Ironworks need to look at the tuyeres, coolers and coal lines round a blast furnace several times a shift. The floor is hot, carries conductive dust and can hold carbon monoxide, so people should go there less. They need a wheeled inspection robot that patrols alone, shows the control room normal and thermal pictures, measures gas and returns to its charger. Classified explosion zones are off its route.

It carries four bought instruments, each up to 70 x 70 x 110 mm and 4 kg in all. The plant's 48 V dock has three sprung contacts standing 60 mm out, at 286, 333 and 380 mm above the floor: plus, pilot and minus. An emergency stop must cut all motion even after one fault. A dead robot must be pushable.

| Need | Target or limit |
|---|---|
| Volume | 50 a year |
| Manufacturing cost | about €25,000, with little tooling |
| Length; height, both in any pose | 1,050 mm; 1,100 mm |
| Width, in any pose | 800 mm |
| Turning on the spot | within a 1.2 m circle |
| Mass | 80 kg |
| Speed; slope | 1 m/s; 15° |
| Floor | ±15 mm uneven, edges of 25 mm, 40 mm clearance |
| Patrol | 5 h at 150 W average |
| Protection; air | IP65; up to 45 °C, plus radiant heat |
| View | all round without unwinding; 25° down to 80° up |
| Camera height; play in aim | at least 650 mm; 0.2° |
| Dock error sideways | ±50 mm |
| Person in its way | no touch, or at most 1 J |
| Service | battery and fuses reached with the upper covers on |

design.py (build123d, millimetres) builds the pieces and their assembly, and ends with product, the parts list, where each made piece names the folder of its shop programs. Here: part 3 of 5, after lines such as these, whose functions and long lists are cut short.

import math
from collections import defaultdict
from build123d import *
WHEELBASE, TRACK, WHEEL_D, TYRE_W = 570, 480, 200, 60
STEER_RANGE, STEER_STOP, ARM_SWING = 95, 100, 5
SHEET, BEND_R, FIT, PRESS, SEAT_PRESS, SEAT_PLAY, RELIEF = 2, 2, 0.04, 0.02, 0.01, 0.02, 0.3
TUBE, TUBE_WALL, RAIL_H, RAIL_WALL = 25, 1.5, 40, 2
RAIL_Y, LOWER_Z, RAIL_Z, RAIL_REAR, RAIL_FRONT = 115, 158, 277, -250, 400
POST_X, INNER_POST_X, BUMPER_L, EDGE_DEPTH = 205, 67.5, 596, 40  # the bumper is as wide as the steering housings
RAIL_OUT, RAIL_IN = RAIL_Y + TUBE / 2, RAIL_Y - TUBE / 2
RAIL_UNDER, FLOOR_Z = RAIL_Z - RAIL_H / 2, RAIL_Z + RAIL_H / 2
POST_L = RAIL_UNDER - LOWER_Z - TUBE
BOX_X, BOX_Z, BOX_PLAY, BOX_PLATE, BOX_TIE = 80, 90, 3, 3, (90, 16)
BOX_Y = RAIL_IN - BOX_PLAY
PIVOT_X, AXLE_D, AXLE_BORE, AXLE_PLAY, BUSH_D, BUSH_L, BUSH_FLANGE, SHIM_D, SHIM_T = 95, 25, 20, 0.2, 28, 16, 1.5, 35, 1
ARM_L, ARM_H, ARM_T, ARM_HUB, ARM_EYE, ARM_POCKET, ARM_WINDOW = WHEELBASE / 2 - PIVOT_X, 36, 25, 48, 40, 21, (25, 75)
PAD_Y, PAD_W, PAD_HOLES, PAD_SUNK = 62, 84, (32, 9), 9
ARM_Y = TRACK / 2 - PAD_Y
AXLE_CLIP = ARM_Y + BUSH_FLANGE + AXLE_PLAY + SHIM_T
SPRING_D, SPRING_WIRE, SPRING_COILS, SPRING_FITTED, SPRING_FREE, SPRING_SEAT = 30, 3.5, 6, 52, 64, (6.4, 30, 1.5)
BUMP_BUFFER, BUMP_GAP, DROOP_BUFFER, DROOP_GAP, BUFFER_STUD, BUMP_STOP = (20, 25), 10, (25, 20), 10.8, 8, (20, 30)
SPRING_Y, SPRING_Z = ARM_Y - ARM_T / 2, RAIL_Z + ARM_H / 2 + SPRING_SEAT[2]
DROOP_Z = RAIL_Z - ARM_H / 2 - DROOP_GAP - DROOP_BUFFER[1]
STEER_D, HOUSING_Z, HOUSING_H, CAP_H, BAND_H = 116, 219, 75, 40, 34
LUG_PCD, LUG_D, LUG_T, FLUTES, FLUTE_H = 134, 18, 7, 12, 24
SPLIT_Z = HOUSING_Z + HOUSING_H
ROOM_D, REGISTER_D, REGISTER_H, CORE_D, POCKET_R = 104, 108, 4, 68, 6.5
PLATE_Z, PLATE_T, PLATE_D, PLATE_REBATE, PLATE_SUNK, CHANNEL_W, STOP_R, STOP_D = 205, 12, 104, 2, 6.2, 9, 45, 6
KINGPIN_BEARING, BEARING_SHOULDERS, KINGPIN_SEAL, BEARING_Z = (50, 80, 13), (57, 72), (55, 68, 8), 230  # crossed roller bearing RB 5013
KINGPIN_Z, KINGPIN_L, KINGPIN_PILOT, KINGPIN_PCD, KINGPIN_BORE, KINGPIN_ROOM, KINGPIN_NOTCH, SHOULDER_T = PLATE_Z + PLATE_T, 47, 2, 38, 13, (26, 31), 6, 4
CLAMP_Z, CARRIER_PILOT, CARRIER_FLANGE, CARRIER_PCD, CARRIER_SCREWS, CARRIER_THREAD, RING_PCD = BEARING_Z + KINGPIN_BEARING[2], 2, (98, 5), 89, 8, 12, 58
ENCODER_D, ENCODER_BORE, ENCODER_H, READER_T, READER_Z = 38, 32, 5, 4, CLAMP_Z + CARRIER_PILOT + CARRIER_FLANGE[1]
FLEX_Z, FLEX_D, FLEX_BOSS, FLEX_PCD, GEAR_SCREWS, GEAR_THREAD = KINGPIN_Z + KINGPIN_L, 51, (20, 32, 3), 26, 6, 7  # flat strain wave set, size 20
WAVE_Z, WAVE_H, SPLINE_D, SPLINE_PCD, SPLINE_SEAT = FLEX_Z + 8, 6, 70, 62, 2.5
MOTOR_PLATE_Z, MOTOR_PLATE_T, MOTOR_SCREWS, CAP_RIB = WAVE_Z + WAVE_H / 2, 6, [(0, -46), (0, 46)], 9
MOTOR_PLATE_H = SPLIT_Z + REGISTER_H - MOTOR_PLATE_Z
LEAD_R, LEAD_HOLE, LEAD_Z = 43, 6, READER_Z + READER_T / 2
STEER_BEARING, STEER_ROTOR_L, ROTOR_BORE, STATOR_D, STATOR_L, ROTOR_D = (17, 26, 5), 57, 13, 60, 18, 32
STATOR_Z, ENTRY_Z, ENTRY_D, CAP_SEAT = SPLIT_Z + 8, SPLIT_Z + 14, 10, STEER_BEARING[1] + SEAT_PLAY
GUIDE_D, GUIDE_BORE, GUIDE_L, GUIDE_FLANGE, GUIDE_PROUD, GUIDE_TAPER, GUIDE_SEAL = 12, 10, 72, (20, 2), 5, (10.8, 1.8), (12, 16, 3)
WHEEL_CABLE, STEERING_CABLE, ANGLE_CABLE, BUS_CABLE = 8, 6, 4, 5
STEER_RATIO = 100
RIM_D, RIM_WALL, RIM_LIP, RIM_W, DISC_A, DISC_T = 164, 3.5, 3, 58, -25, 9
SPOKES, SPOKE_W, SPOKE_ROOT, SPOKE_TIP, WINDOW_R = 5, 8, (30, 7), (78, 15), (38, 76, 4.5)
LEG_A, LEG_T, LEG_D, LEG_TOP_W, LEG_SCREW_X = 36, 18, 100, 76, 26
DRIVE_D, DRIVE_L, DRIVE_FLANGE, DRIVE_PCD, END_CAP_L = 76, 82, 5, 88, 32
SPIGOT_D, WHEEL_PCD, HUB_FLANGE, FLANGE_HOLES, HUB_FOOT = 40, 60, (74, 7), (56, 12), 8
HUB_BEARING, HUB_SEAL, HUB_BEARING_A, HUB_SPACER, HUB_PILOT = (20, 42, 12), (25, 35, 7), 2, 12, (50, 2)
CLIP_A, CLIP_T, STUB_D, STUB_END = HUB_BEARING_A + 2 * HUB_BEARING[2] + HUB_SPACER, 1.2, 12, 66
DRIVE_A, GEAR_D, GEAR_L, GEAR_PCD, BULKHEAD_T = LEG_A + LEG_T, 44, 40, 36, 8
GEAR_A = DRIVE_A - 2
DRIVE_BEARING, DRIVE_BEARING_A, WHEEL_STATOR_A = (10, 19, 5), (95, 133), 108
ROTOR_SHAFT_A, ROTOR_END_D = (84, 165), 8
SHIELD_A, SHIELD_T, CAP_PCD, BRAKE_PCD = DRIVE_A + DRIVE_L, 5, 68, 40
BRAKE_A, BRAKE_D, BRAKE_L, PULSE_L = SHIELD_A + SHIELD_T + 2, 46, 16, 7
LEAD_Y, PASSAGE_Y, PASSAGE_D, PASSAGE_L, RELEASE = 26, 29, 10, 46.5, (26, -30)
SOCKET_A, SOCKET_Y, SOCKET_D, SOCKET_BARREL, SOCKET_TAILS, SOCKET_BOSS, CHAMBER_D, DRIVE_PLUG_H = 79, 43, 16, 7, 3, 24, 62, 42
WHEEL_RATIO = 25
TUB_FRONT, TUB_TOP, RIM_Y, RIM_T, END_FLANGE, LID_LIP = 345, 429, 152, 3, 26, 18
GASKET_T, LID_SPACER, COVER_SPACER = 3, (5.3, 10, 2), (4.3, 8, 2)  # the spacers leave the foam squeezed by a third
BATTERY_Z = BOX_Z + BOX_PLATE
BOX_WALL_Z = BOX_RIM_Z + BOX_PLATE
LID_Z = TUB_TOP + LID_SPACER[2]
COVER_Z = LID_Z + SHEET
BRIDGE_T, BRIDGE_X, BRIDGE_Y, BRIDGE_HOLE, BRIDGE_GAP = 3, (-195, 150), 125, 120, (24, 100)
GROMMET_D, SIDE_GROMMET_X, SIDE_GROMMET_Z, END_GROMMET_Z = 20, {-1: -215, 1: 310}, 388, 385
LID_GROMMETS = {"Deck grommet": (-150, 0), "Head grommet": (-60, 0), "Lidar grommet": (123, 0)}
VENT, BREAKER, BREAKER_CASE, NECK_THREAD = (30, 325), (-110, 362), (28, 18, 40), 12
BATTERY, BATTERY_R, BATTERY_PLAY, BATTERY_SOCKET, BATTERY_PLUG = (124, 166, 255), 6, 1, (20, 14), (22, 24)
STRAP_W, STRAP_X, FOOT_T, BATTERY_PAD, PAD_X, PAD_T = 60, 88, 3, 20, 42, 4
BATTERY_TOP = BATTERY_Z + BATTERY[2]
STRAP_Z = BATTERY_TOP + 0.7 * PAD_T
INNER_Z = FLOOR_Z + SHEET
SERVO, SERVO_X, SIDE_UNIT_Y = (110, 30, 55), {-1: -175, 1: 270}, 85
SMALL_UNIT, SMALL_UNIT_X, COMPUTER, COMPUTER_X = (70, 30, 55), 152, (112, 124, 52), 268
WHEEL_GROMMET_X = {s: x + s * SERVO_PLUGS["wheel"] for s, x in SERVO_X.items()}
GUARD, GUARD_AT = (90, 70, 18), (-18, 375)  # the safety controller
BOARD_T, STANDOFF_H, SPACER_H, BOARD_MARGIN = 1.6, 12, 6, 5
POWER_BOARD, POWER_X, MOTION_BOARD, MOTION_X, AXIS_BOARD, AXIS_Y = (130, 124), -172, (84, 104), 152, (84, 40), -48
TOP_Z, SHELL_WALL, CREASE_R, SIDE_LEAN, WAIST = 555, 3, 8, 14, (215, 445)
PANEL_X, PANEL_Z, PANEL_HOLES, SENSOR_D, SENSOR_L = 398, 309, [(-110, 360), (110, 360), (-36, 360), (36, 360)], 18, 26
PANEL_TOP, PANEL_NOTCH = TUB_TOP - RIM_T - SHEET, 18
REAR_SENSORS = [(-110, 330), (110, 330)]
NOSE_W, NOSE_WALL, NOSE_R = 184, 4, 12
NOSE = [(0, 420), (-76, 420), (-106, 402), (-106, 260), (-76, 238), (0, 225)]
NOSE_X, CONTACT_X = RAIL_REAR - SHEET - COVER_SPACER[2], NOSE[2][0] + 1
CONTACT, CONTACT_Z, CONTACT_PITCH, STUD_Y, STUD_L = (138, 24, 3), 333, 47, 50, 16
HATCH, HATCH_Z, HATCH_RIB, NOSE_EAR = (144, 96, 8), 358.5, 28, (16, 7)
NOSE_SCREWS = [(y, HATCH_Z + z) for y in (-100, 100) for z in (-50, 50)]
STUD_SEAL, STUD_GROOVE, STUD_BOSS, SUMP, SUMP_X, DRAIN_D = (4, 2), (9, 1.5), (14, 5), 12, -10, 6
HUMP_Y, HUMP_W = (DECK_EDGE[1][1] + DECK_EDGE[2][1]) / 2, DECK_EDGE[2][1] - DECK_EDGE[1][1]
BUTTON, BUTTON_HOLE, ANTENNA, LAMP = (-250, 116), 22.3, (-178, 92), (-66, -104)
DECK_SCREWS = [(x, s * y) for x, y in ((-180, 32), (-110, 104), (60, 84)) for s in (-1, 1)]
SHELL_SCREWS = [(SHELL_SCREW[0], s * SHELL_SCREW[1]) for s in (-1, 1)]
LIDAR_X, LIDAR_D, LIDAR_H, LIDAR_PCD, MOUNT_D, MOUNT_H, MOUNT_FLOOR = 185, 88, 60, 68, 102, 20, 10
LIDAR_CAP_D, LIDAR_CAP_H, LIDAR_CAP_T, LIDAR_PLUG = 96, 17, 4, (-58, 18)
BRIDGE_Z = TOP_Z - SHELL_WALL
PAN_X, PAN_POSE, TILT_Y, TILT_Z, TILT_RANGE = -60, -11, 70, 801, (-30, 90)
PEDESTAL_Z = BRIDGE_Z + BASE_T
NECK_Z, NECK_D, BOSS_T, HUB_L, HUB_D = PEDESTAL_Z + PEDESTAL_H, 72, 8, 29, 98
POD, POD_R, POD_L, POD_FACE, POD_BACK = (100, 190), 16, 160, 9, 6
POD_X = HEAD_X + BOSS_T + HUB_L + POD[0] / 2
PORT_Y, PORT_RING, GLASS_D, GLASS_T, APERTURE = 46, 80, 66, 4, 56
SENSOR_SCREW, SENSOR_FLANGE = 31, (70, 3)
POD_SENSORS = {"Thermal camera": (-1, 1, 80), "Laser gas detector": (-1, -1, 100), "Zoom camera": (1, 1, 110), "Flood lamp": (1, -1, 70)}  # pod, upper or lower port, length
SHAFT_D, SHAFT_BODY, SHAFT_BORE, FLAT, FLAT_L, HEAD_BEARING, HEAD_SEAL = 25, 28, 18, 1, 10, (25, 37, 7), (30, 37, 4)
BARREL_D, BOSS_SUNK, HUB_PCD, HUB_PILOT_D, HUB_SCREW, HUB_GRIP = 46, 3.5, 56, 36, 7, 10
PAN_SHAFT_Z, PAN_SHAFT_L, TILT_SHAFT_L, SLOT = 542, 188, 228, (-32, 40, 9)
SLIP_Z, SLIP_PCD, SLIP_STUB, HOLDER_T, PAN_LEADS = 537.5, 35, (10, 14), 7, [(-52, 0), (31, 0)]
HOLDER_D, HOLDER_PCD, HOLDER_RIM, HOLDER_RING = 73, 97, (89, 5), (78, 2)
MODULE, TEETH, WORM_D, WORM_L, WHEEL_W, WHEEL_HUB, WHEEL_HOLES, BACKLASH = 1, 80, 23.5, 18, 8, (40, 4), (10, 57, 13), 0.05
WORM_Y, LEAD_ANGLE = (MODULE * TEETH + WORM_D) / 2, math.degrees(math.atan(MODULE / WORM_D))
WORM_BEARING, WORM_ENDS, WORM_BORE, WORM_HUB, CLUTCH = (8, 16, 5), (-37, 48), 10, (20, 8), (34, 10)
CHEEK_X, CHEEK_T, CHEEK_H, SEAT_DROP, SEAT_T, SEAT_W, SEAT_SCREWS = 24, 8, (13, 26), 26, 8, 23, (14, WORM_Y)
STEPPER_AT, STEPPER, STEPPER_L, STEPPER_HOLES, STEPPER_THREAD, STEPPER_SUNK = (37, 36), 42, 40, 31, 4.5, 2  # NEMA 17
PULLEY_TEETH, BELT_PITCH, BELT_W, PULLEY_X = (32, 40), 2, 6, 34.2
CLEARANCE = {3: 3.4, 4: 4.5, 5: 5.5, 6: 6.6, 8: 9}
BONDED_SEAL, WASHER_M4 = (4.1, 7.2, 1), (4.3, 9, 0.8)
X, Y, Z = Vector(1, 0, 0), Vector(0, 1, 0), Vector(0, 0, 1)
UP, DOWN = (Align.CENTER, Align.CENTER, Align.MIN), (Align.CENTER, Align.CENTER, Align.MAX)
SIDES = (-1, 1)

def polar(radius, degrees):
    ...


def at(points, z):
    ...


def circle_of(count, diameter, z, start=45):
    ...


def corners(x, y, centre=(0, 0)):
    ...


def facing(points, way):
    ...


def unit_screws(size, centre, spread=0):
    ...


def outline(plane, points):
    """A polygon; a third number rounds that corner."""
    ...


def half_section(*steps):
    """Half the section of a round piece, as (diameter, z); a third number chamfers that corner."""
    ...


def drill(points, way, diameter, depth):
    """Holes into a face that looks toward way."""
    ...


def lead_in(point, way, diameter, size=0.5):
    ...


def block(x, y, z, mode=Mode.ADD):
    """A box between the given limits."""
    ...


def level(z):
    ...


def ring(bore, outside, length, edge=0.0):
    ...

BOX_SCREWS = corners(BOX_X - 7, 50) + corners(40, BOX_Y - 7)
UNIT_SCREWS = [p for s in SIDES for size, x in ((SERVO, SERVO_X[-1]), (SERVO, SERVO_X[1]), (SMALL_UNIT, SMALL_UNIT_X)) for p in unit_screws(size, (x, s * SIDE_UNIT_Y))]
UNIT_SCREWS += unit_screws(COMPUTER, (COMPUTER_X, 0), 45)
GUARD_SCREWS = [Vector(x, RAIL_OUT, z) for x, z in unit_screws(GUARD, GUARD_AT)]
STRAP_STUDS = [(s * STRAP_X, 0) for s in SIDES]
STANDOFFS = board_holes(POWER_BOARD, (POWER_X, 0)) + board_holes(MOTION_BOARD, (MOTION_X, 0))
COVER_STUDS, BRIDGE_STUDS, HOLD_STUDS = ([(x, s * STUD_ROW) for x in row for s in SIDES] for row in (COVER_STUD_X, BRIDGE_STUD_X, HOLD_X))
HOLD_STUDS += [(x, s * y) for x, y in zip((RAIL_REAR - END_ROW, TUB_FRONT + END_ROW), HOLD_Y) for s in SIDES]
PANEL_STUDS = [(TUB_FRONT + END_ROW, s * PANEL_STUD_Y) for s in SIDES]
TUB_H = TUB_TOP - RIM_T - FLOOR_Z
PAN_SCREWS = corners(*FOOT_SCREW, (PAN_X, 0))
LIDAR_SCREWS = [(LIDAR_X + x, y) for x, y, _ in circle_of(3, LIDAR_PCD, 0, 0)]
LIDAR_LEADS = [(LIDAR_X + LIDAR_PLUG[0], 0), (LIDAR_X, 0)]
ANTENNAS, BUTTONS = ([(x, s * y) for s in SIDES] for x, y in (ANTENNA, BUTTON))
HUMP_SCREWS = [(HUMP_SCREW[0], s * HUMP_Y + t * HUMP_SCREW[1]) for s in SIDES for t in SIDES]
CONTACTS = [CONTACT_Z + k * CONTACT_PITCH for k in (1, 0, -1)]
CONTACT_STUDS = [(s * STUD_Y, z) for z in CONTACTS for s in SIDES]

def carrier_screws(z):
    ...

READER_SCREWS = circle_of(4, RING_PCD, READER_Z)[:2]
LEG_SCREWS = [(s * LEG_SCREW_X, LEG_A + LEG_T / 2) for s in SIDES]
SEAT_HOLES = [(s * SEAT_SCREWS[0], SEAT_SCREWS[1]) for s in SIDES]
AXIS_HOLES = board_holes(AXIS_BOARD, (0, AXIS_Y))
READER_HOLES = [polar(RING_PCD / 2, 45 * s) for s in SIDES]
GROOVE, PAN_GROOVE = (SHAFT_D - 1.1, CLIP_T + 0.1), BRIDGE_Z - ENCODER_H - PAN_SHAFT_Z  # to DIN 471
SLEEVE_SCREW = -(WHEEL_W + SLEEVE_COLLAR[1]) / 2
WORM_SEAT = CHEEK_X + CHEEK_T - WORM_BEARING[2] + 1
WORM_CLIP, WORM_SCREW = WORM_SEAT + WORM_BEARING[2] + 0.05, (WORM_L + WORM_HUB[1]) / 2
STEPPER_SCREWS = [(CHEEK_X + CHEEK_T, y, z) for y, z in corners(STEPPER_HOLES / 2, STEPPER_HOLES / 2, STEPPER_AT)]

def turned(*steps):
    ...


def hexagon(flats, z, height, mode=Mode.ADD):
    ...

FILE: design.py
def tub_vent():
    with BuildPart() as vent:
        revolve(half_section((0, -10), (NECK_THREAD, -10, 0.8), (NECK_THREAD, 0), (16, 0), (16, 7, 1), (0, 7)), Axis.Z)
        hexagon(17, 0, 4)
    return vent.part


def drain_valve():
    """Its stem is drawn free; its lips, below, open only outward."""
    stem = DRAIN_D + 0.4
    return turned((0, -7), (3, -7), (6, -1.5), (10, -1.5), (10, 0), (stem, 0), (stem, NOSE_WALL), (DRAIN_D + 1.6, NOSE_WALL), (DRAIN_D - 1, NOSE_WALL + 1), (3, NOSE_WALL + 1), (3, -2), (0, -6))


def breaker():
    """Its case lies behind the wall; its knob stands out under a sealing boot."""
    with BuildPart() as part:
        Box(*BREAKER_CASE, align=DOWN)
        revolve(half_section((0, 0), (NECK_THREAD, 0), (NECK_THREAD, 10, 0.6), (7, 10), (7, 16), (10, 16), (10, 21, 1), (0, 21)), Axis.Z)
    return part.part


def o_ring(bore, cord):
    return Torus((bore + cord) / 2, cord / 2)


def cable_boot():
    """The cable turns freely in it."""
    bore = WHEEL_CABLE + 0.6
    return turned((GUIDE_D - 0.3, 0), (GUIDE_D + 7, 0), (GUIDE_D + 2, GUIDE_PROUD + 2), (bore, GUIDE_PROUD + 2), (bore, GUIDE_PROUD), (GUIDE_D - 0.3, GUIDE_PROUD))


def encoder_ring(seat):
    """Its track lies on the middle of a reader that stands on the same plane."""
    bore, hub, low, high = seat + FIT, seat + 3, 0.5, READER_T - 0.5
    return turned((bore, 0, 0.3), (hub, 0), (hub, low), (ENCODER_D, low), (ENCODER_D, high), (hub, high), (hub, ENCODER_H), (bore, ENCODER_H, 0.3))


def encoder_reader():
    with BuildPart() as reader:
        add(ring(ENCODER_D + 2, RING_PCD + 12, READER_T))
        extrude(outline(Plane.XY, [(0, 0), polar(80, -58), polar(80, 58)]), READER_T, mode=Mode.INTERSECT)
        drill(at(READER_HOLES, 0), -Z, CLEARANCE[4], READER_T)
    return reader.part


def flexspline():
    top, (bore, boss, thickness) = WAVE_Z + WAVE_H - FLEX_Z, FLEX_BOSS
    with BuildPart() as cup:
        revolve(half_section((bore, 0), (FLEX_D, 0), (FLEX_D, top), (FLEX_D - 1, top), (FLEX_D - 1, 0.6), (boss, 0.6), (boss, thickness), (bore, thickness)), Axis.Z)
        drill(circle_of(GEAR_SCREWS, FLEX_PCD, 0, 0), -Z, CLEARANCE[3], thickness)
    return cup.part


def circular_spline():
    with BuildPart() as part:
        add(ring(FLEX_D + 0.3, SPLINE_D - SEAT_PRESS, WAVE_H, 0.3))
        drill(circle_of(GEAR_SCREWS, SPLINE_PCD, 0, 0), -Z, CLEARANCE[3], WAVE_H)
    return part.part


def wave_generator():
    d = STEER_BEARING[0]
    with BuildPart() as cam:
        add(ring(d + FIT, FLEX_D - 1.2, WAVE_H))
        block((d / 2 - 0.5 + PRESS, d / 2 + 1), (-4, 4), (0, WAVE_H))
    return cam.part


def steering_stator():
    with BuildPart() as stator:
        add(ring(ROTOR_D + 1, STATOR_D - FIT, STATOR_L, 0.4))
        revolve(half_section((ROTOR_D + 4, -3), (STATOR_D - 8, -3, 1), (STATOR_D - 8, STATOR_L + 3, 1), (ROTOR_D + 4, STATOR_L + 3)), Axis.Z)
        block((STATOR_D / 2 - 2, LEAD_R + 2), (-5, 5), (1, 11))
    return stator.part


def wheel_stator():
    with BuildPart() as stator:
        add(ring(ROTOR_D + 1, STATOR_D - FIT, STATOR_L, 0.4))
        revolve(half_section((ROTOR_D + 3, -4), (46, -4, 1), (46, STATOR_L + 4, 1), (ROTOR_D + 3, STATOR_L + 4)), Axis.Z)
    return stator.part


def gear_ring():
    with BuildPart() as case:
        revolve(half_section((25, 0), (GEAR_D, 0, 0.5), (GEAR_D, GEAR_L, 0.5), (13, GEAR_L), (13, GEAR_L - 9), (36, GEAR_L - 9), (36, 6), (25, 6)), Axis.Z)
        drill(circle_of(GEAR_SCREWS, GEAR_PCD, GEAR_L, 0), Z, 3, 8.5)
    return case.part


def gear_carrier():
    socket = STUB_END - GEAR_A + 0.5
    with BuildPart() as carrier:
        revolve(half_section((STUB_D, 0), (24.8, 0), (24.8, 6.2), (34, 6.2), (34, socket + 1), (0, socket + 1), (0, socket), (STUB_D, socket)), Axis.Z)
        block((-4, 4), (STUB_D / 2 - FLAT + 0.02, STUB_D / 2 + 1), (0, socket))
        with Locations(circle_of(4, 23.5, socket + 1)):
            Cylinder(6, GEAR_L - 10.3 - socket, align=UP)
    return carrier.part


def gear_sun():
    socket, bore = ROTOR_SHAFT_A[0] - GEAR_A, ROTOR_END_D + FIT
    with BuildPart() as sun:
        revolve(half_section((0, 16), (11, 16), (11, socket - 1), (12.8, socket - 1), (12.8, GEAR_L - 1), (bore, GEAR_L - 1), (bore, socket), (0, socket)), Axis.Z)
        block((-2.5, 2.5), (bore / 2 - 0.5, ROTOR_END_D / 2 + 1), (socket, GEAR_L - 1))
    return sun.part


def disc_case(length, chamber, side):
    """The fixed part of the brake or of the wheel's encoder, with its terminal to one side."""
    with BuildPart() as case:
        revolve(half_section((15, 0), (BRAKE_D, 0), (BRAKE_D, length), (15, length), (15, 5), (chamber, 5), (chamber, 2), (15, 2)), Axis.Z)
        block((side * 0.1, side * 5), (BRAKE_D / 2 - 2, LEAD_Y + 2), (2, 6))
        drill(circle_of(2, BRAKE_PCD, 0, 0), -Z, CLEARANCE[3], length)
    return case.part


def brake():
    """Its release screw draws the armature off the disc, so that a dead robot can be pushed."""
    with BuildPart() as part:
        add(disc_case(BRAKE_L, 34, -1))
        with Locations(polar(*RELEASE)):
            Cylinder(3.6, BRAKE_L, align=UP)
        with BuildSketch(level(BRAKE_L)):
            with Locations(polar(*RELEASE)):
                RegularPolygon(1.25, 6, major_radius=False)
        extrude(amount=-3, mode=Mode.SUBTRACT)
    return part.part


def disc_rotor(diameter):
    bore = ROTOR_END_D + FIT
    with BuildPart() as disc:
        revolve(half_section((bore, 0.5), (14, 0.5), (14, 2.3), (diameter, 2.3), (diameter, 4.7), (14, 4.7), (14, 6), (bore, 6)), Axis.Z)
        block((-2.5, 2.5), (bore / 2 - 0.5, ROTOR_END_D / 2 + 1), (0.5, 6))
    return disc.part


def stepper():
    with BuildPart() as case:  # NEMA 17
        Box(STEPPER, STEPPER, STEPPER_L, align=DOWN)
        chamfer(case.edges().filter_by(Axis.Z), 4)
        Cylinder(11, 2, align=UP)
        drill([(0, 0, 2)], Z, 5.1, 8)
        revolve(half_section((0, 4 - STEPPER_L), (23, 4 - STEPPER_L), (23, -5), (0, -5)), Axis.Z, mode=Mode.SUBTRACT)
        drill(at(corners(STEPPER_HOLES / 2, STEPPER_HOLES / 2), 0), Z, 3, STEPPER_THREAD)
    return case.part


def stepper_rotor():
    with BuildPart() as rotor:
        revolve(half_section((0, 4.2 - STEPPER_L), (22.6, 4.2 - STEPPER_L), (22.6, -5.2), (5, -5.2), (5, 24, 0.4), (0, 24)), Axis.Z)
        block((2, 3), (-3, 3), (10, 24), Mode.SUBTRACT)
    return rotor.part


def pulley_d(teeth):
    return teeth * BELT_PITCH / math.pi - 0.5


def pulley(teeth, bore):
    d, hub = pulley_d(teeth), bore + 9
    with BuildPart() as part:
        revolve(half_section((bore, 0), (d + 4, 0), (d + 4, 1), (d, 1), (d, BELT_W + 2), (d + 4, BELT_W + 2), (d + 4, BELT_W + 3), (hub, BELT_W + 3), (hub, BELT_W + 8), (bore, BELT_W + 8)), Axis.Z)
        drill([(hub / 2, 0, BELT_W + 5.5)], X, 3, hub / 2)
    return part.part


def belt():
    """In the frame of the worm drive."""
    (small, large), centres = (pulley_d(z) / 2 for z in PULLEY_TEETH), (Vector(STEPPER_AT), Vector(WORM_Y, 0))
    line = centres[1] - centres[0]
    normals = [line.normalized().rotate(Axis.Z, s * math.degrees(math.acos((small - large) / line.length))) for s in SIDES]
    with BuildPart() as band:
        with BuildSketch(Plane.YZ.offset(PULLEY_X + 1.5)):
            for more, mode in ((1, Mode.ADD), (0, Mode.SUBTRACT)):
                with BuildLine():
                    a, b, c, d = (centres[k] + normals[n] * ((small, large)[k] + more) for k, n in ((0, 0), (1, 0), (1, 1), (0, 1)))
                    Line(a, b)
                    TangentArc(b, c, tangent=b - a)
                    Line(c, d)
                    TangentArc(d, a, tangent=d - c)
                make_face(mode=mode)
        extrude(amount=BELT_W)
    return band.part


def slip_ring_case():
    with BuildPart() as case:
        revolve(half_section((0, -26), (22, -26, 1), (22, 0), (44, 0), (44, 2.5), (12.2, 2.5), (12.2, -22), (0, -22)), Axis.Z)
        drill(circle_of(3, SLIP_PCD, 0, 0), -Z, CLEARANCE[3], 2.5)
    return case.part


def slip_ring_rotor():
    return turned((0, -21.8), (12, -21.8), (12, 3), (SLIP_STUB[0], 3), (*SLIP_STUB, 0.5), (0, SLIP_STUB[1]))


PLUG_H = 6
SMALL_PLUGS = [-28, -17, -6, 5, 16, 27]
COMPUTER_PLUGS = [-45, -15, 15, 45]

def electric_unit(size, plugs, spread=0):
    """A case on two feet, with keyed sockets on top."""
    (length, width, height) = size
    with BuildPart() as unit:
        Box(length, width, height, align=UP)
        chamfer(unit.edges().filter_by(Axis.X).group_by(Axis.Z)[-1], 2)
        Box(length + 20, width, FOOT_T, align=UP)
        with Locations(at(plugs, height)):
            Box(9, 9, PLUG_H, align=UP)
        drill(at(unit_screws(size, (0, 0), spread), 0), -Z, CLEARANCE[4], FOOT_T)
    return unit.part


def battery():
    with BuildPart() as pack:
        Box(*BATTERY, align=UP)
        fillet(pack.edges().filter_by(Axis.Z), BATTERY_R)
        chamfer(pack.edges().group_by(Axis.Z)[-1], 4)
        drill([(0, 0, BATTERY[2])], Z, *BATTERY_SOCKET)
        lead_in((0, 0, BATTERY[2]), Z, BATTERY_SOCKET[0], 1.5)
    return pack.part


def battery_plug():
    """Its nose floats, and finds the battery's socket as that rises."""
    (socket, depth), (neck, height), under = BATTERY_SOCKET, BATTERY_PLUG, BATTERY_TOP - STRAP_Z
    nose, tip = socket - FIT, under - depth + 1
    return turned((0, tip), (nose, tip, 1.5), (nose, -1.5), (28, -1.5), (28, 0), (neck, 0), (neck, 9, 0.8), (neck - 2, 9), (neck - 2, height, 1), (0, height))


def panel_sensor(head):
    return turned((0, -SENSOR_L), (SENSOR_D, -SENSOR_L, 1), (SENSOR_D, 0), (24, 0), (24, head, 1), (16, head), (16, head - 1), (0, head - 1))


def switch_body(collar, height):
    return turned((0, -42), (21, -42, 1), (21, -14), (22, -14), (22, 0), (collar, 0), (collar, height, 2), (16.2, height), (16.2, -6), (0, -6))


def mushroom():
    return turned((0, -1), (16, -1), (16, 16), (34, 16, 1), (34, 24, 2), (20, 27), (0, 28))


def key():
    with BuildPart() as part:
        revolve(half_section((0, -5.8), (16, -5.8), (16, 17, 1), (0, 17)), Axis.Z)
        extrude(outline(Plane.XZ, [(-5, 17), (5, 17), (11, 26, 3), (8, 38, 4), (-8, 38, 4), (-11, 26, 3)]), 1.5, both=True)
    return part.part


def antenna():
    return turned((0, -14), (8, -14, 0.6), (8, 0), (20, 0), (20, 8), (18, 10), (17, 55, 2), (0, 55))


def status_lamp():
    with BuildPart() as lamp:
        revolve(outline(Plane.XZ, [(0, -14), (4, -14), (4, 0), (13, 0), (13, 12, 9), (0, 12)]), Axis.Z)
    return lamp.part


def lidar():
    with BuildPart() as body:
        revolve(half_section((0, 0), (LIDAR_D, 0, 0.5), (LIDAR_D, LIDAR_H, 0.5), (0, LIDAR_H)), Axis.Z)
        with BuildSketch(level(0.5)):
            with Locations((LIDAR_PLUG[0] / 2, 0)):
                SlotCenterToCenter(-LIDAR_PLUG[0], LIDAR_PLUG[1])
        extrude(amount=20)
        drill(circle_of(3, LIDAR_PCD, 0, 0), -Z, 4, 9)
    return body.part


def pod_sensor(name, boxed):
    """Its flange lies on the back of the pod's face; its lens looks along +z, and its keyed socket toward the pod's back."""
    (side, thickness), length = SENSOR_FLANGE, POD_SENSORS[name][2]
    with BuildPart() as sensor:
        with BuildSketch():
            RectangleRounded(side, side, 5)
        extrude(amount=-thickness)
        if boxed:
            Box(50, 54, length, align=DOWN)
        else:
            Cylinder(27, length, align=DOWN)
        Box(12, 9, length + PLUG_H, align=DOWN)
        revolve(half_section((0, 0), (APERTURE - 1, 0), (APERTURE - 1, 3.5, 0.5), (40, 3.5), (36, 1), (0, 2.5)), Axis.Z)
        drill([(s * SENSOR_SCREW, s * SENSOR_SCREW, 0) for s in SIDES], Z, CLEARANCE[3], thickness)
    return sensor.part


# ---------------------------------------------------------------- Putting it together

PLACES, BODIES = defaultdict(list), defaultdict(list, frame=[])
JOINS, JOINTS, COUPLES, DRIVES, STOPS, SPRINGS, WHEELS, CABLES = ([] for _ in range(8))


def up(z):
    return Pos(0, 0, z)


def frame_at(origin, x, z):
    return Location(Plane(origin, x_dir=x, z_dir=z))


def point_in(frame, point):
    return [round(v, 3) for v in (frame * Pos(Vector(point))).position]


def way_in(frame, way):
    return [round(v, 5) for v in (frame * Pos(Vector(way).normalized())).position - frame.position]


def copies(piece, shape):
    return [place * shape for place in PLACES[piece]]


class Group:
    """What is built aside as one, in a frame of its own. It keeps each copy's place and body, the joins, and the steps."""

    def __init__(self, name, frame=Location(), body="frame"):
        self.name, self.frame, self.body, self.steps = name, frame, body, []

    def sub(self, name, place=Location(), body=None):
        return Group(f"{self.name} {name}", self.frame * place, body or self.body)

    def seen_from(self, name, place, body):
        """The same group with its steps, in another frame."""
        group = Group(name, self.frame * place, body)
        group.steps = self.steps
        return group

    def copy(self, piece, place, body=None):
        PLACES[piece].append(self.frame * place)
        name = f"{piece}-{len(PLACES[piece])}"
        BODIES[body or self.body].append(name)
        return name

    def step(self, names, way, travel, aside=None):
        """It comes from way; with aside, to that far off its place, and from there home."""
        moves = {"from": way_in(self.frame, way), "travel": travel}
        if aside:
            moves = {"path": [[move.length * v for v in way_in(self.frame, move)] for move in (aside, way * travel)]}
        self.steps.append({"put": names, **(moves if any("put" in step for step in self.steps) else {})})

    def put(self, piece, places=Location(), way=Z, travel=40, body=None, aside=None, **joins):
        """One copy, or a list of copies, in one step; joins such as press=other."""
        names = [self.copy(piece, place, body) for place in (places if isinstance(places, list) else [places])]
        self.step(names, way, travel, aside)
        JOINS.extend([name, other, kind] for kind, others in joins.items() for other in (others if isinstance(others, list) else [others]) for name in names)
        return names if isinstance(places, list) else names[0]

    def screws(self, piece, points, way, travel=40, body=None):
        return self.put(piece, facing(points, way), way, travel, body)

    def sealed_screws(self, piece, points, way):
        """Each on a bonded seal."""
        self.screws("Sealing washer", points, way)
        self.screws(piece, [Vector(p) + way * BONDED_SEAL[2] for p in points], way)

    def unit(self, pieces, place, way=Z, travel=40):
        """The parts of one bought unit, as {piece: body}."""
        names = [self.copy(piece, place, body) for piece, body in pieces.items()]
        self.step(names, way, travel)
        return names

    def bearing(self, kind, place, seat, turning, way=Z, travel=40):
        outer, inner = self.unit({f"{kind} outer ring": None, f"{kind} inner ring": turning}, place, way, travel)
        JOINS.append([outer, seat, "press"])
        return inner

    def take(self, group, way=Z, travel=60, aside=None):
        self.steps.append({"group": group.name, "steps": group.steps})
        self.step([f"@{group.name}"], way, travel, aside)

    def hinge(self, name, on, moves, point, axis, **more):
        JOINTS.append({"name": name, "type": "hinge", "on": on, "moves": moves, "at": point_in(self.frame, point), "axis": way_in(self.frame, axis), **more})


def pressed_on(shaft, *rings):
    JOINS.extend([name, shaft, "press"] for name in rings)


def bonded_on(shaft, *hubs):
    """With retaining compound."""
    JOINS.extend([name, shaft, "glue"] for name in hubs)


def build_frame(robot):
    """The welded frame with its tub and battery box."""
    tub = robot.sub("tub", up(FLOOR_Z))
    sheet = tub.put("Tub")
    tub.put("Blind nut M4", facing(at(UNIT_SCREWS, 0), -Z), -Z, 10, press=sheet)
    tub.put("Stud M5x12", [Pos(p) for p in at(STRAP_STUDS, 0)], -Z, 20, press=sheet)
    tub.put("Blind nut M4", facing([p - Z * FLOOR_Z for p in GUARD_SCREWS], Y), Y, 10, press=sheet)
    tub.put("Standoff", [Pos(p) for p in at(STANDOFFS, 0)], -Z, 20, press=sheet)
    ends = {s: tub.put(piece, frame_at((x, 0, 0), X * s, Z), X * s, 20, weld=sheet) for s, piece, x in ((1, "Tub front", TUB_FRONT), (-1, "Tub rear", RAIL_REAR))}
    tub.put("Blind nut M4", facing([(RAIL_REAR, y, z - FLOOR_Z) for y, z in NOSE_SCREWS], X), X, 10, press=ends[-1])
    rim = tub.put("Tub rim", up(TUB_H), weld=[sheet, *ends.values()])
    box = robot.sub("battery box", up(BOX_WALL_Z))
    sill = box.put("Box rim", up(-BOX_PLATE))
    box.put("Blind nut M4", [Pos(p) for p in at(BOX_SCREWS, 0)], Z, 10, press=sill)
    walls = [box.put("Battery box", Rot(0, 0, 180), weld=sill)]
    walls.append(box.put("Battery box", weld=[sill, walls[0]]))
    tub.take(box, -Z)
    JOINS.extend([half, sheet, "weld"] for half in walls)

    middle, lower, posts, upper = LOWER_Z + TUBE / 2, {}, {}, {}
    lower[-1] = robot.put("Lower rail", frame_at((0, -RAIL_Y, middle), -X, Z))
    crosses = [robot.put("Cross member", frame_at((s * POST_X, 0, middle), -Y * s, Z), weld=lower[-1]) for s in SIDES]
    lower[1] = robot.put("Lower rail", Pos(0, RAIL_Y, middle), weld=crosses)
    for s in SIDES:
        places = [frame_at((t * x, s * RAIL_Y, RAIL_UNDER - POST_L / 2), Z, X) for x in (POST_X, INNER_POST_X) for t in SIDES]
        posts[s] = robot.put("Post", places, weld=lower[s])
        upper[s] = robot.put("Upper rail", Pos((RAIL_FRONT + RAIL_REAR) / 2, s * RAIL_Y, RAIL_Z), weld=posts[s])
    bumper_at = (RAIL_FRONT - TUBE / 2, 0, RAIL_UNDER - TUBE / 2)
    bumper = robot.put("Bumper", frame_at(bumper_at, Y, Z), -Z, weld=list(upper.values()))
    robot.take(tub, Z, 220)
    for s, half in zip(SIDES, walls):
        JOINS.append([sheet, upper[s], "weld"])
        robot.put("Box tie", Pos(0, s * (BOX_Y + BOX_TIE[1] / 2), LOWER_Z + TUBE), Y * s, weld=[half, lower[s]])
        for t, post in zip(SIDES, posts[s]):
            robot.put("Spring bracket", frame_at((t * POST_X, s * RAIL_OUT, RAIL_Z), X * s, Z), Y * s, weld=[post, upper[s], sheet])

    for s in SIDES:
        robot.put("Bumper plug", frame_at(Vector(bumper_at) + Y * (s * BUMPER_L / 2), Y * s, Z), Y * s, 20, press=bumper)
        for t, x in ((-1, RAIL_REAR), (1, RAIL_FRONT)):
            robot.put("Rail plug", frame_at((x, s * RAIL_Y, RAIL_Z), X * t, Z), X * t, 20, press=upper[s])
        for piece, places in (("Corner grommet", SIDE_GROMMET_X), ("Wheel grommet", WHEEL_GROMMET_X)):
            robot.put(piece, [frame_at((x, s * RAIL_OUT, SIDE_GROMMET_Z), X * t, Y * s) for t, x in places.items()], Y * s, 20, snap=sheet)
    robot.put("Sensor grommet", frame_at((TUB_FRONT + SHEET, 0, END_GROMMET_Z), Y, X), X, 20, snap=ends[1])
    robot.put("Stud M5x12", facing(at(PANEL_STUDS, TUB_TOP), -Z), Z, 20, press=rim)
    robot.screws("Tub vent", [(TUB_FRONT + SHEET, *VENT)], X)
    robot.screws("Neck nut", [(TUB_FRONT, *VENT)], -X)
    robot.put("Safety edge", Pos(Vector(bumper_at) + X * (TUBE / 2)), X, glue=bumper)
    robot.put("Axle", facing([(s * PIVOT_X, 0, RAIL_Z) for s in SIDES], Y), Y, 330, glue=list(upper.values()))
    robot.screws("Droop buffer", at(corners(POST_X, SPRING_Y), DROOP_Z), Z, 15)


def build_steering(corner, bodies, toward_middle):
    """Housing, kingpin and leg; then both splines, meshed in the open; last the cap with motor and wave generator, which no lead ties to the housing."""
    arm, leg, rotor = bodies
    foot = corner.sub("leg", body=leg)
    plate = foot.put("Steering plate", up(PLATE_Z))
    foot.put("Stop pin", Pos(0, -STOP_R, PLATE_Z), press=plate)
    foot.put("Leg", AXLE * up(LEG_A), -Z)
    foot.screws("Cap screw M6x16", at(LEG_SCREWS, KINGPIN_Z - 5), Z)

    motor = corner.sub("steering motor", toward_middle)
    shield = motor.put("Motor plate", up(MOTOR_PLATE_Z))
    lower = motor.bearing("6803", up(MOTOR_PLATE_Z + MOTOR_PLATE_H - STEER_BEARING[2]), shield, rotor)
    shaft = motor.put("Steering rotor shaft", up(WAVE_Z), body=rotor)
    magnets = motor.put("Steering rotor", up(STATOR_Z), body=rotor, glue=shaft)
    # The upper bearing is pressed on while the shaft stands on the anvil; its outer ring then slides into the cap, where it floats.
    _, upper = motor.unit({"6803 outer ring": None, "6803 inner ring": rotor}, up(WAVE_Z + STEER_ROTOR_L - STEER_BEARING[2]))
    cam = motor.put("Wave generator", up(WAVE_Z), -Z, body=rotor, glue=shaft)

    cover = corner.sub("steering cap", toward_middle)
    cap = cover.put("Steering cap", up(SPLIT_Z))
    stator = cover.put("Steering stator", up(STATOR_Z), -Z, glue=cap)
    guide = cover.put("Guide tube", up(SPLIT_Z + CAP_H), Z, 90, glue=cap)
    cover.put("Cable boot", up(SPLIT_Z + CAP_H + GUIDE_FLANGE[1]), press=guide)
    cover.put("Cable sleeve", frame_at((STEER_D / 2, 0, ENTRY_Z), Y, X), X, press=cap)
    cover.take(motor, -Z, 80)
    cover.screws("Cap screw M4x16", at(MOTOR_SCREWS, SPLIT_Z + REGISTER_H - MOTOR_PLATE_T), -Z, 50)
    pressed_on(shaft, lower, upper)

    carrier = corner.sub("spline carrier")
    carrier.put("Spline carrier", up(CLAMP_Z))
    carrier.put("Encoder reader", Rot(0, 0, 90) * up(READER_Z), -Z)
    carrier.screws("Button screw M4x10", READER_SCREWS, -Z)

    housing = corner.put("Steering housing", up(HOUSING_Z))
    corner.put("Kingpin seal", up(BEARING_Z - 1 - KINGPIN_SEAL[2]), Z, 80, press=housing)
    inner = corner.bearing("RB5013", up(BEARING_Z), housing, leg, Z, 70)
    kingpin = corner.put("Kingpin", up(KINGPIN_Z), Z, 90, leg)
    pressed_on(kingpin, inner)
    corner.put("Seal sleeve", up(KINGPIN_Z), -Z, body=leg, glue=kingpin)
    corner.take(foot, -Z)
    corner.screws("Cap screw M6x16", circle_of(4, KINGPIN_PCD, PLATE_Z + PLATE_SUNK), -Z, 25, leg)
    corner.put("Guide seal", up(FLEX_Z + FLEX_BOSS[2] - GUIDE_SEAL[2]), body=leg, press=kingpin)
    corner.put("Encoder ring", up(READER_Z), Z, 50, leg, glue=kingpin)
    corner.take(carrier)
    corner.screws("Cap screw M4x16", carrier_screws(READER_Z), Z, 70)
    corner.put("Encoder sleeve", frame_at((0, STEER_D / 2, LEAD_Z), X, Y), Y, press=housing)
    flex = corner.put("Flexspline", up(FLEX_Z), body=leg)
    corner.screws("Cap screw M3x8", circle_of(GEAR_SCREWS, FLEX_PCD, FLEX_Z + FLEX_BOSS[2], 0), Z, body=leg)
    corner.put("Circular spline", up(WAVE_Z))
    corner.screws("Cap screw M3x12", circle_of(GEAR_SCREWS, SPLINE_PCD, WAVE_Z + WAVE_H, 0), Z)
    corner.take(cover, Z, 80)
    corner.screws("Cap screw M5x16", circle_of(4, LUG_PCD, SPLIT_Z + LUG_T), Z, 60)

    name = f"{corner.name} steering"
    corner.hinge(name, arm, leg, (0, 0, BEARING_Z), Z, range=[-STEER_RANGE, STEER_RANGE])
    corner.hinge(f"{name} rotor", arm, rotor, (0, 0, STATOR_Z), Z)
    COUPLES.append({"follows": f"{name} rotor", "drive": name, "ratio": -STEER_RATIO, "between": [cam, flex], "unit": True})
    DRIVES.append({"joint": name, "by": [stator, magnets], "rated": 8, "peak": 20, "speed": 120, "brake": False})


AXLE = frame_at((0, 0, WHEEL_D / 2), -X, Y)


def build_wheel(corner, bodies):
    """The hub with its bearings, the gearmotor with brake and encoder, and the wheel."""
    leg, wheel, rotor = bodies
    hub = corner.sub("hub", AXLE, leg)
    housing = hub.put("Hub housing")
    hub.put("Hub seal", up(HUB_BEARING_A - HUB_SEAL[2] - 0.5), Z, 60, press=housing)
    outer = hub.bearing("6004", up(HUB_BEARING_A), housing, wheel, Z, 50)
    shaft = hub.put("Hub shaft", Location(), -Z, 90, wheel)  # a tube in the empty bore backs the first inner ring
    hub.put("Hub spacer", up(HUB_BEARING_A + HUB_BEARING[2]), Z, 60)
    inner = hub.bearing("6004", up(CLIP_A - HUB_BEARING[2]), housing, wheel, Z, 50)  # pressed by both rings at once, with shaft and housing on a stepped anvil
    hub.put("Hub circlip", up(CLIP_A), body=wheel, snap=shaft)
    pressed_on(shaft, outer, inner)

    # Both bearings are pressed on the rotor on the bench. The front outer ring is then bonded in the housing with retaining compound; the rear one floats in the shield.
    armature = corner.sub("armature", AXLE, leg)
    spindle = armature.put("Wheel rotor shaft", body=rotor)
    magnets = armature.put("Wheel rotor", up(WHEEL_STATOR_A), Z, 70, rotor, glue=spindle)
    (fixed, front), (_, rear) = (armature.unit({"6800 outer ring": leg, "6800 inner ring": rotor}, up(a), Z * s) for s, a in zip(SIDES, DRIVE_BEARING_A))

    drive = corner.sub("drive", AXLE, leg)
    case = drive.put("Drive housing", up(DRIVE_A))
    _, carrier, sun = drive.unit({"Gear ring": leg, "Gear carrier": wheel, "Gear sun": rotor}, up(GEAR_A), -Z, 50)
    drive.screws("Cap screw M3x16", circle_of(GEAR_SCREWS, GEAR_PCD, GEAR_A + GEAR_L + BULKHEAD_T, 0), Z, 60)
    stator = drive.put("Wheel stator", up(WHEEL_STATOR_A), glue=case)
    drive.take(armature)
    bonded_on(case, fixed)
    back = drive.sub("shield")
    shield = back.put("End shield", up(SHIELD_A))
    back.put("Shield bush", Pos(0, PASSAGE_Y, SHIELD_A), press=shield)
    drive.take(back)
    drive.unit({"Brake": leg, "Brake disc": rotor}, up(BRAKE_A))
    _, disc = drive.unit({"Wheel encoder": leg, "Encoder disc": rotor}, up(BRAKE_A + BRAKE_L))
    drive.screws("Cap screw M3x30", circle_of(2, BRAKE_PCD, BRAKE_A + BRAKE_L + PULSE_L, 0), Z)
    drive.screws("Drive socket", [(0, SOCKET_Y, SOCKET_A)], Y)  # the leads are drawn out of the boss and crimped; its shell turns round its insert
    drive.put("End cap", up(SHIELD_A + SHIELD_T))
    drive.screws("Cap screw M3x40", circle_of(3, CAP_PCD, SHIELD_A + SHIELD_T + END_CAP_L - 3.2, 30), Z, 50)
    drive.sealed_screws("Button screw M4x10", [(*polar(*RELEASE), SHIELD_A + SHIELD_T + END_CAP_L)], Z)
    pressed_on(spindle, front, rear)
    bonded_on(spindle, sun, disc)

    road = corner.sub("wheel", AXLE, wheel)
    rim = road.put("Rim")
    tyre = road.put("Tyre", Location(), Z, 70, glue=rim)
    corner.take(hub, -Y, 80)
    corner.take(drive, Y)
    corner.screws("Cap screw M5x30", [point_in(AXLE, p) for p in circle_of(4, DRIVE_PCD, DRIVE_A + DRIVE_FLANGE)], Y, 160, leg)
    corner.screws("Drive plug", [point_in(AXLE, (0, SOCKET_Y, SOCKET_A))], Z, 20, leg)
    corner.take(road, -Y, 110)
    corner.screws("Button screw M6x16", [point_in(AXLE, p) for p in circle_of(SPOKES, WHEEL_PCD, DISC_A, 90)], -Y, body=wheel)

    name, ahead = f"{corner.name} wheel", Y * way_in(corner.frame, Y)[1]
    corner.hinge(name, leg, wheel, (0, 0, WHEEL_D / 2), ahead)
    corner.hinge(f"{name} rotor", leg, rotor, (0, WHEEL_STATOR_A, WHEEL_D / 2), ahead)
    COUPLES.append({"follows": f"{name} rotor", "drive": name, "ratio": WHEEL_RATIO, "between": [sun, carrier], "unit": True})
    DRIVES.append({"joint": name, "by": [stator, magnets], "rated": 6, "peak": 15, "speed": 690, "brake": True})
    WHEELS.append([name, tyre])


CORNERS = {(sx, sy): f"{'front' if sx > 0 else 'rear'} {'left' if sy > 0 else 'right'}" for sx in SIDES for sy in SIDES}


def corner_frames(sx, sy):
    """The frame of a corner, and the turn in it that points +x to the robot's middle."""
    return frame_at((sx * WHEELBASE / 2, sy * TRACK / 2, 0), -X * sy, Z), Rot(0, 0, 90 - 90 * sx * sy)


def build_corner(robot, sx, sy, droop_buffer):
    name, (frame, toward_middle) = CORNERS[sx, sy], corner_frames(sx, sy)
    arm, leg, wheel, steering_rotor, wheel_rotor = (f"{name} {part}" for part in ("arm", "leg", "wheel", "steering rotor", "wheel rotor"))
    corner = Group(name, frame, arm)
    build_steering(corner, (arm, leg, steering_rotor), toward_middle)
    build_wheel(corner, (leg, wheel, wheel_rotor))

    lever = Group(f"{name} lever", frame_at((sx * PIVOT_X, sy * ARM_Y, RAIL_Z), X * sx, -Y * sy), arm)
    link = lever.put("Arm")
    for z, way in ((0, -Z), (ARM_HUB, Z)):
        lever.put("Bush", facing([(0, 0, z)], way), way, press=link)
    corner.take(lever, Y, 150)
    corner.screws("Cap screw M6x25", [(x, PAD_Y + ARM_T - PAD_SUNK, z) for x, z in corners(*PAD_HOLES, (0, RAIL_Z))], Y)
    seat = (sx * POST_X, sy * SPRING_Y, SPRING_Z)
    on_arm = frame.inverse() * Pos(seat)
    corner.put("Spring seat", on_arm * up(-SPRING_SEAT[2]), Z, 15)
    guide = corner.put("Buffer", on_arm, Z, 15)
    spring = corner.put("Spring", on_arm, Z, 45)

    robot.put("Axle shim", facing([(sx * PIVOT_X, sy * RAIL_OUT, RAIL_Z)], Y * sy), Y * sy, 60)  # chosen to suit the welded frame
    robot.take(corner, Y * sy, 160)
    clip = Vector(sx * PIVOT_X, sy * AXLE_CLIP, RAIL_Z)
    robot.put("Axle shim", facing([clip - Y * (sy * SHIM_T)], Y * sy), Y * sy)
    robot.put("Axle circlip", facing([clip], Y * sy), Y * sy, snap=f"Axle-{SIDES.index(sx) + 1}")
    stop = robot.put("Bump stop", Pos(seat) * up(BUMP_BUFFER[1] + BUMP_GAP))
    joint = f"{name} suspension"
    robot.hinge(joint, "frame", arm, clip, -Y * sx, range=[-ARM_SWING, ARM_SWING])
    STOPS.extend([{"joint": joint, "at": ARM_SWING, "between": [guide, stop]}, {"joint": joint, "at": -ARM_SWING, "between": [link, droop_buffer]}])
    SPRINGS.append({"copy": spring, "from": ["frame", [*seat[:2], SPRING_Z + SPRING_FITTED]], "to": [arm, list(seat)]})


def panel_sensors(group, pieces, points, way):
    for piece, point in zip(pieces, points):
        group.put(piece, facing([point], way), way, 50)
    group.put("Sensor nut", facing([Vector(p) - way * SHEET for p in points], -way), -way, 45)


GUARD_PLACE = frame_at((GUARD_AT[0], RAIL_OUT - SHEET, GUARD_AT[1]), X, -Y)


def build_electrics(robot):
    back = RAIL_REAR - SHEET
    panel_sensors(robot, ["Ultrasonic sensor"] * 2, [(back, y, z) for y, z in REAR_SENSORS], -X)
    robot.put("Breaker", frame_at((RAIL_REAR, *BREAKER), Z, -X), X)
    robot.screws("Neck nut", [(back, *BREAKER)], -X)
    panel = robot.sub("panel")
    panel.put("Front panel", up(PANEL_TOP))
    panel_sensors(panel, ["Ultrasonic sensor"] * 2 + ["Gas sensor", "Microphone"], [(PANEL_X, y, z) for y, z in PANEL_HOLES], X)
    robot.take(panel, X, 100, Z * -10)
    robot.screws("Lock nut M5", at(PANEL_STUDS, PANEL_TOP), -Z, 220)
    robot.put("Safety controller", GUARD_PLACE, -Y)
    robot.screws("Cap screw M4x8", [p - Y * (SHEET + FOOT_T) for p in GUARD_SCREWS], -Y)

    robot.put("Power board", Pos(POWER_X, 0, FLOOR_Z + STANDOFF_H), Z, 140)
    robot.put("Motion board", Pos(MOTION_X, 0, FLOOR_Z + STANDOFF_H), Z, 140)
    robot.screws("Cap screw M3x6", at(STANDOFFS, FLOOR_Z + STANDOFF_H + BOARD_T), Z, 130)
    robot.put("Servo drive", [frame_at((SERVO_X[sx], sy * SIDE_UNIT_Y, INNER_Z), X * sx, Z) for sx, sy in CORNERS], Z, 140)
    for piece, x, y in (("Router", SMALL_UNIT_X, SIDE_UNIT_Y), ("Converter", SMALL_UNIT_X, -SIDE_UNIT_Y), ("Computer", COMPUTER_X, 0)):
        robot.put(piece, Pos(x, y, INNER_Z), Z, 140)
    robot.screws("Cap screw M4x8", at(UNIT_SCREWS, INNER_Z + FOOT_T), Z, 145)
    strap = robot.sub("strap")
    strap.put("Battery pad", [Pos(s * PAD_X, 0, STRAP_Z - PAD_T) for s in SIDES], -Z, glue=strap.put("Battery strap", up(INNER_Z)))
    strap.put("Battery plug", up(STRAP_Z), -Z)
    strap.put("Button nut", up(STRAP_Z + SHEET))
    robot.take(strap, Z, 140)
    robot.screws("Lock nut M5", at(STRAP_STUDS, INNER_Z + SHEET), Z, 145)


def build_battery(robot):
    """With the robot on stands, it goes in from below and plugs itself in: nothing else is disturbed."""
    robot.put("Battery", up(BATTERY_Z), -Z, 270)
    cover = robot.sub("battery cover", up(BATTERY_Z))
    cover.put("Box gasket", glue=cover.put("Battery cover", up(-BOX_PLATE)))
    cover.put("Cover spacer", [Pos(p) for p in at(BOX_SCREWS, 0)], Z, 10)
    robot.take(cover, -Z)
    robot.screws("Button screw M4x12", at(BOX_SCREWS, BOX_Z), -Z)


def build_nose(robot):
    """It also closes the hatch to the fuses, and comes off by four screws from outside."""
    nose = robot.sub("nose", Pos(NOSE_X, 0, 0))
    case = nose.put("Nose")
    nose.put("Drain valve", Pos(SUMP_X, 0, NOSE[-1][1]), -Z, 15, snap=case)
    nose.put("Stud seal", facing([(CONTACT_X + STUD_GROOVE[1] / 2, y, z) for y, z in CONTACT_STUDS], X), -X, 10)
    for k, z in enumerate(CONTACTS, 1):
        bar = nose.sub(f"contact {k}", frame_at((CONTACT_X - CONTACT[2], 0, z), Y, X))
        bar.put("Stud M4x16", [Pos(s * STUD_Y, 0, 0) for s in SIDES], -Z, 20, press=bar.put("Contact"))
        nose.take(bar, -X, 20)
        for x in (0, 3.2):  # a lead's ring terminal lies between the two nuts, clear of the plastic; it is not drawn
            nose.put("Nut M4", facing([(CONTACT_X + STUD_BOSS[1] + x, s * STUD_Y, z) for s in SIDES], X), Vector(75, 0, HATCH_Z - z).normalized(), 130, aside=X * 12)
    nose.put("Nose gasket", Location(), X, glue=case)
    nose.put("Cover spacer", facing([(0, y, z) for y, z in NOSE_SCREWS], X), X, 10)
    robot.take(nose, -X)
    for piece, x in (("Washer M4", 0), ("Cap screw M4x16", WASHER_M4[2])):
        robot.screws(piece, [(NOSE_X - NOSE_EAR[1] - x, y, z) for y, z in NOSE_SCREWS], -X)


def build_worm_drive(host, place, name, turn=0):
    """Bracket, worm, belt and stepper for the joint of that name; turn is the wheel's angle as drawn."""
    worm_body, motor_body = f"{name} worm", f"{name} motor"
    drive = host.sub(f"{name} drive", place)
    along = frame_at((0, WORM_Y, 0), -Y, X) * Rot(0, 0, turn * TEETH)
    shaft = frame_at((CHEEK_X, *STEPPER_AT), Y, X)
    bracket = drive.put("Worm bracket")
    worm = drive.put("Worm", along, Y, 40, worm_body)
    spindle = drive.put("Worm shaft", along, X, 90, worm_body, glue=worm)
    drive.put("Set screw M3x5", along * frame_at((WORM_BORE / 2 + 4.5, 0, WORM_SCREW), Y, X), way_in(along, X), 7, worm_body)
    for s in SIDES:
        seat = frame_at((s * WORM_SEAT, WORM_Y, 0), Y, X * s)
        pressed_on(spindle, drive.bearing("F688", seat, bracket, worm_body, X * s))
        clip = frame_at((s * WORM_CLIP, WORM_Y, 0), Z, X * s)
        drive.put("Worm clip", clip, -Vector(way_in(clip, Y)), 20, worm_body, snap=spindle)
    motor = drive.unit({"Stepper": None, "Stepper rotor": motor_body}, shaft, -X, 40)
    drive.screws("Cap screw M3x10", [Vector(p) - X * STEPPER_SUNK for p in STEPPER_SCREWS], X)
    # A taut belt doesn't pass the flanges: both pulleys are laid into it, and the three slide on together.
    seats = (("Worm pulley", along * up(PULLEY_X), WORM_BEARING[0], worm_body), ("Motor pulley", shaft * up(PULLEY_X - CHEEK_X), 5, motor_body))
    loop = drive.sub("belt")
    band = loop.put("Belt")
    pulleys = [loop.put(piece, seat, X, body=body) for piece, seat, _, body in seats]
    drive.take(loop, X, 40)
    for _, seat, bore, body in seats:
        drive.put("Set screw M3x5", seat * frame_at((bore / 2 + 4.5, 0, BELT_W + 5.5), Y, X), way_in(seat, X), 12, body)
    drive.hinge(worm_body, host.body, worm_body, (0, WORM_Y, 0), X)
    drive.hinge(motor_body, host.body, motor_body, (0, *STEPPER_AT), X)
    COUPLES.append({"follows": motor_body, "drive": worm_body, "between": pulleys[::-1], "belt": band})
    return drive, worm, motor


def slipping_wheel(host, place, body):
    """The worm wheel with its tolerance ring, on its sleeve."""
    unit, end = host.sub("worm wheel", place, body), WHEEL_W / 2 + WHEEL_HUB[1]
    wheel = unit.put("Worm wheel")
    clutch = unit.put("Tolerance ring", up(end - CLUTCH[1]), press=wheel)
    sleeve = unit.put("Wheel sleeve", Location(), -Z)
    pressed_on(sleeve, clutch)
    unit.put("Sleeve circlip", up(end), snap=sleeve)
    return unit, wheel


def sleeve_screw(host, place, body):
    host.screws("Set screw M6x10", [point_in(place, (FLAT - SHAFT_BODY / 2 - 10, 0, SLEEVE_SCREW))], way_in(place, -X), 80, body)


def seam(group, piece, place, ports, plate):
    """The gasket on a plate whose inner face lies at the place, with a shim at each screw."""
    way = Vector(way_in(place, Z))
    group.put(piece, place, way, glue=plate)
    group.put("Seam shim", [place * Pos(p) for p in at(ports, 0)], way, 10)


def bearing_boss(host, name, place, turning):
    boss = host.sub(name, place)
    seat = boss.put("Bearing boss")
    inner = boss.bearing("6805", up(-HEAD_BEARING[2] / 2), seat, turning)
    boss.put("Head seal", up(BOSS_T - HEAD_SEAL[2]), press=seat)
    return boss, inner


def axis_board(group, z):
    group.put("Spacer", [Pos(p) for p in at(AXIS_HOLES, z)], Z, 15)
    group.put("Axis board", Pos(0, AXIS_Y, z + SPACER_H))
    group.screws("Cap screw M3x6", at(AXIS_HOLES, z + SPACER_H + BOARD_T), Z)


PAN = Pos(PAN_X, 0, 0)
HEAD = PAN * Rot(0, 0, PAN_POSE)

def build_pan_stage():
    stage, posed, wheel_z = Group("pan stage", PAN), Rot(0, 0, PAN_POSE), PEDESTAL_Z + SEAT_DROP
    base = stage.put("Pan base", up(BRIDGE_Z))
    lower = stage.bearing("6805", up(BRIDGE_Z), base, "head", -Z)
    shaft = stage.put("Pan shaft", posed * Rot(0, 0, 90) * up(PAN_SHAFT_Z), Z, 40, "head")
    stage.put("Pan encoder ring", frame_at((0, 0, BRIDGE_Z), X, -Z), -Z, body="head", glue=shaft)
    stage.put("Head circlip", up(PAN_SHAFT_Z + PAN_GROOVE - CLIP_T), -Z, body="head", snap=shaft)
    stage.put("Encoder reader", up(BRIDGE_Z - READER_T), -Z)
    stage.screws("Cap screw M4x12", at(READER_HOLES, BRIDGE_Z - READER_T), -Z)
    stage.put("Bus sleeve", Pos(*PAN_LEADS[0], PEDESTAL_Z), press=base)
    stage.put("Lead bush", Pos(*PAN_LEADS[1], BRIDGE_Z), press=base)
    axis_board(stage, PEDESTAL_Z)
    unit, wheel = slipping_wheel(stage, posed * up(wheel_z), "head")
    stage.take(unit, Z, 170)
    sleeve_screw(stage, posed * up(wheel_z), "head")
    drive, worm, motor = build_worm_drive(stage, up(wheel_z), "pan", PAN_POSE)
    stage.take(drive, Y, 80)
    stage.sealed_screws("Cap screw M4x12", at(SEAT_HOLES, BRIDGE_Z + 5), -Z)
    stage.put("Pedestal", up(PEDESTAL_Z), Z, 180)
    boss, upper = bearing_boss(stage, "neck", up(NECK_Z), "head")
    stage.take(boss)
    stage.screws("Cap screw M4x10", circle_of(4, RING_PCD, NECK_Z + BOSS_T - BOSS_SUNK), Z, 50)
    pressed_on(shaft, lower, upper)  # the slip ring comes after, so that the shaft's foot can stand on the anvil
    coupling = stage.put("Rotor sleeve", up(PAN_SHAFT_Z), -Z, body="head", press=shaft)  # it turns the slip ring's rotor, and lets it float
    rings = stage.sub("slip ring")
    rings.put("Slip ring holder", up(SLIP_Z - HOLDER_T))
    _, rotor = rings.unit({"Slip ring": None, "Slip ring rotor": "head"}, up(SLIP_Z), Z, 50)
    rings.screws("Tapping screw 2.9x9.5", circle_of(3, SLIP_PCD, SLIP_Z + 2.5, 0), Z)
    rings.put("Holder O-ring", up(BRIDGE_Z - 0.375 * HOLDER_RING[1]))
    stage.take(rings, -Z)
    stage.screws("Cap screw M4x12", circle_of(3, HOLDER_PCD, BRIDGE_Z - HOLDER_RIM[1], 0), -Z)
    pressed_on(rotor, coupling)
    stage.hinge("pan", "frame", "head", (0, 0, NECK_Z), Z)
    COUPLES.append({"follows": "pan worm", "drive": "pan", "ratio": TEETH, "between": [worm, wheel]})
    DRIVES.append({"joint": "pan", "by": motor, "rated": 3, "peak": 6, "speed": 60, "brake": False})
    return stage


def build_top(robot):
    """Lid, covers, bridge, shell and deck go on and come off as one, by nuts from below. Only a repair asks for that: battery and fuses have their own covers."""
    top = robot.sub("top")
    lid = top.put("Lid", up(LID_Z))
    top.put("Stud M5x16", facing(at(HOLD_STUDS, COVER_Z), -Z), Z, 20, press=lid)
    for piece, points in (("Stud M5x16", BRIDGE_STUDS), ("Stud M5x12", COVER_STUDS)):
        top.put(piece, [Pos(p) for p in at(points, LID_Z)], -Z, 20, press=lid)
    top.put("Lid gasket", up(LID_Z - GASKET_T), -Z, glue=lid)
    top.put("Lid spacer", [Pos(p) for p in at(HOLD_STUDS, TUB_TOP)], -Z, 20)
    for piece, point in LID_GROMMETS.items():
        top.put(piece, Pos(*point, COVER_Z), Z, 20, snap=lid)
    top.put("Left cover", up(COVER_Z), Z, 160)
    top.put("Right cover", up(COVER_Z), Z, 160)
    top.screws("Lock nut M5", at(COVER_STUDS, COVER_Z + SHEET), Z, 20)

    carrier = top.sub("bridge")
    bridge = carrier.put("Bridge", up(COVER_Z + SHEET))
    carrier.put("Clinch nut M4", facing(at(DECK_SCREWS + SHELL_SCREWS, BRIDGE_Z - BRIDGE_T), -Z), -Z, 10, press=bridge)
    for piece, point in zip(("Cable sleeve", "Encoder sleeve"), at(LIDAR_LEADS, BRIDGE_Z - BRIDGE_T)):
        carrier.put(piece, frame_at(point, X, -Z), -Z, press=bridge)
    carrier.take(build_pan_stage())
    carrier.screws("Cap screw M6x25", at(PAN_SCREWS, BRIDGE_Z - BRIDGE_T), -Z)
    carrier.put("Lidar mount", Pos(LIDAR_X, 0, BRIDGE_Z))
    scanner = carrier.put("Lidar", Pos(LIDAR_X, 0, BRIDGE_Z + MOUNT_FLOOR))
    carrier.screws("Cap screw M4x20", at(LIDAR_SCREWS, BRIDGE_Z - BRIDGE_T), -Z)
    carrier.put("Lidar cap", Pos(LIDAR_X, 0, BRIDGE_Z + MOUNT_FLOOR + LIDAR_H + LIDAR_CAP_T - LIDAR_CAP_H), glue=scanner)
    top.take(carrier)
    top.screws("Lock nut M5", at(BRIDGE_STUDS, COVER_Z + SHEET + BRIDGE_T), Z, 20)
    top.put("Shell", Location(), Z, 410)
    for piece, z in (("Washer M4", 0), ("Button screw M4x10", WASHER_M4[2])):
        top.screws(piece, at(SHELL_SCREWS, TOP_Z + z), Z)

    deck = top.sub("deck", up(TOP_Z))
    deck.put("Deck")
    deck.unit({"Stop button": None, "Stop mushroom": None}, Pos(*BUTTONS[0], SHEET), Z, 60)
    deck.unit({"Key switch": None, "Key": None}, Pos(*BUTTONS[1], SHEET), Z, 60)
    deck.put("Button nut", facing(at(BUTTONS, 0), -Z), -Z, 50)
    deck.put("Antenna", [Pos(p) for p in at(ANTENNAS, SHEET)])
    deck.put("Status lamp", Pos(*LAMP, SHEET))
    deck.put("Thin nut M8", facing(at(ANTENNAS + [LAMP], 0), -Z), -Z)
    deck.put("Hump", [Pos(0, s * HUMP_Y, 0) for s in SIDES], -Z, 60)
    deck.screws("Tapping screw 2.9x9.5", at(HUMP_SCREWS, SHEET), Z)
    top.take(deck, Z, 260)
    top.screws("Button screw M4x12", at(DECK_SCREWS, TOP_Z + SHEET), Z)
    robot.take(top, Z, 160)
    robot.screws("Lock nut M5", at(HOLD_STUDS[:-2], TUB_TOP - RIM_T), -Z, 20)
    robot.screws("Lock nut M5", at(HOLD_STUDS[-2:], TUB_TOP - RIM_T), -Z, 220)


def pod_frame(side):
    return frame_at((side * POD_X, POD_FACE, TILT_Z), X, -Y)
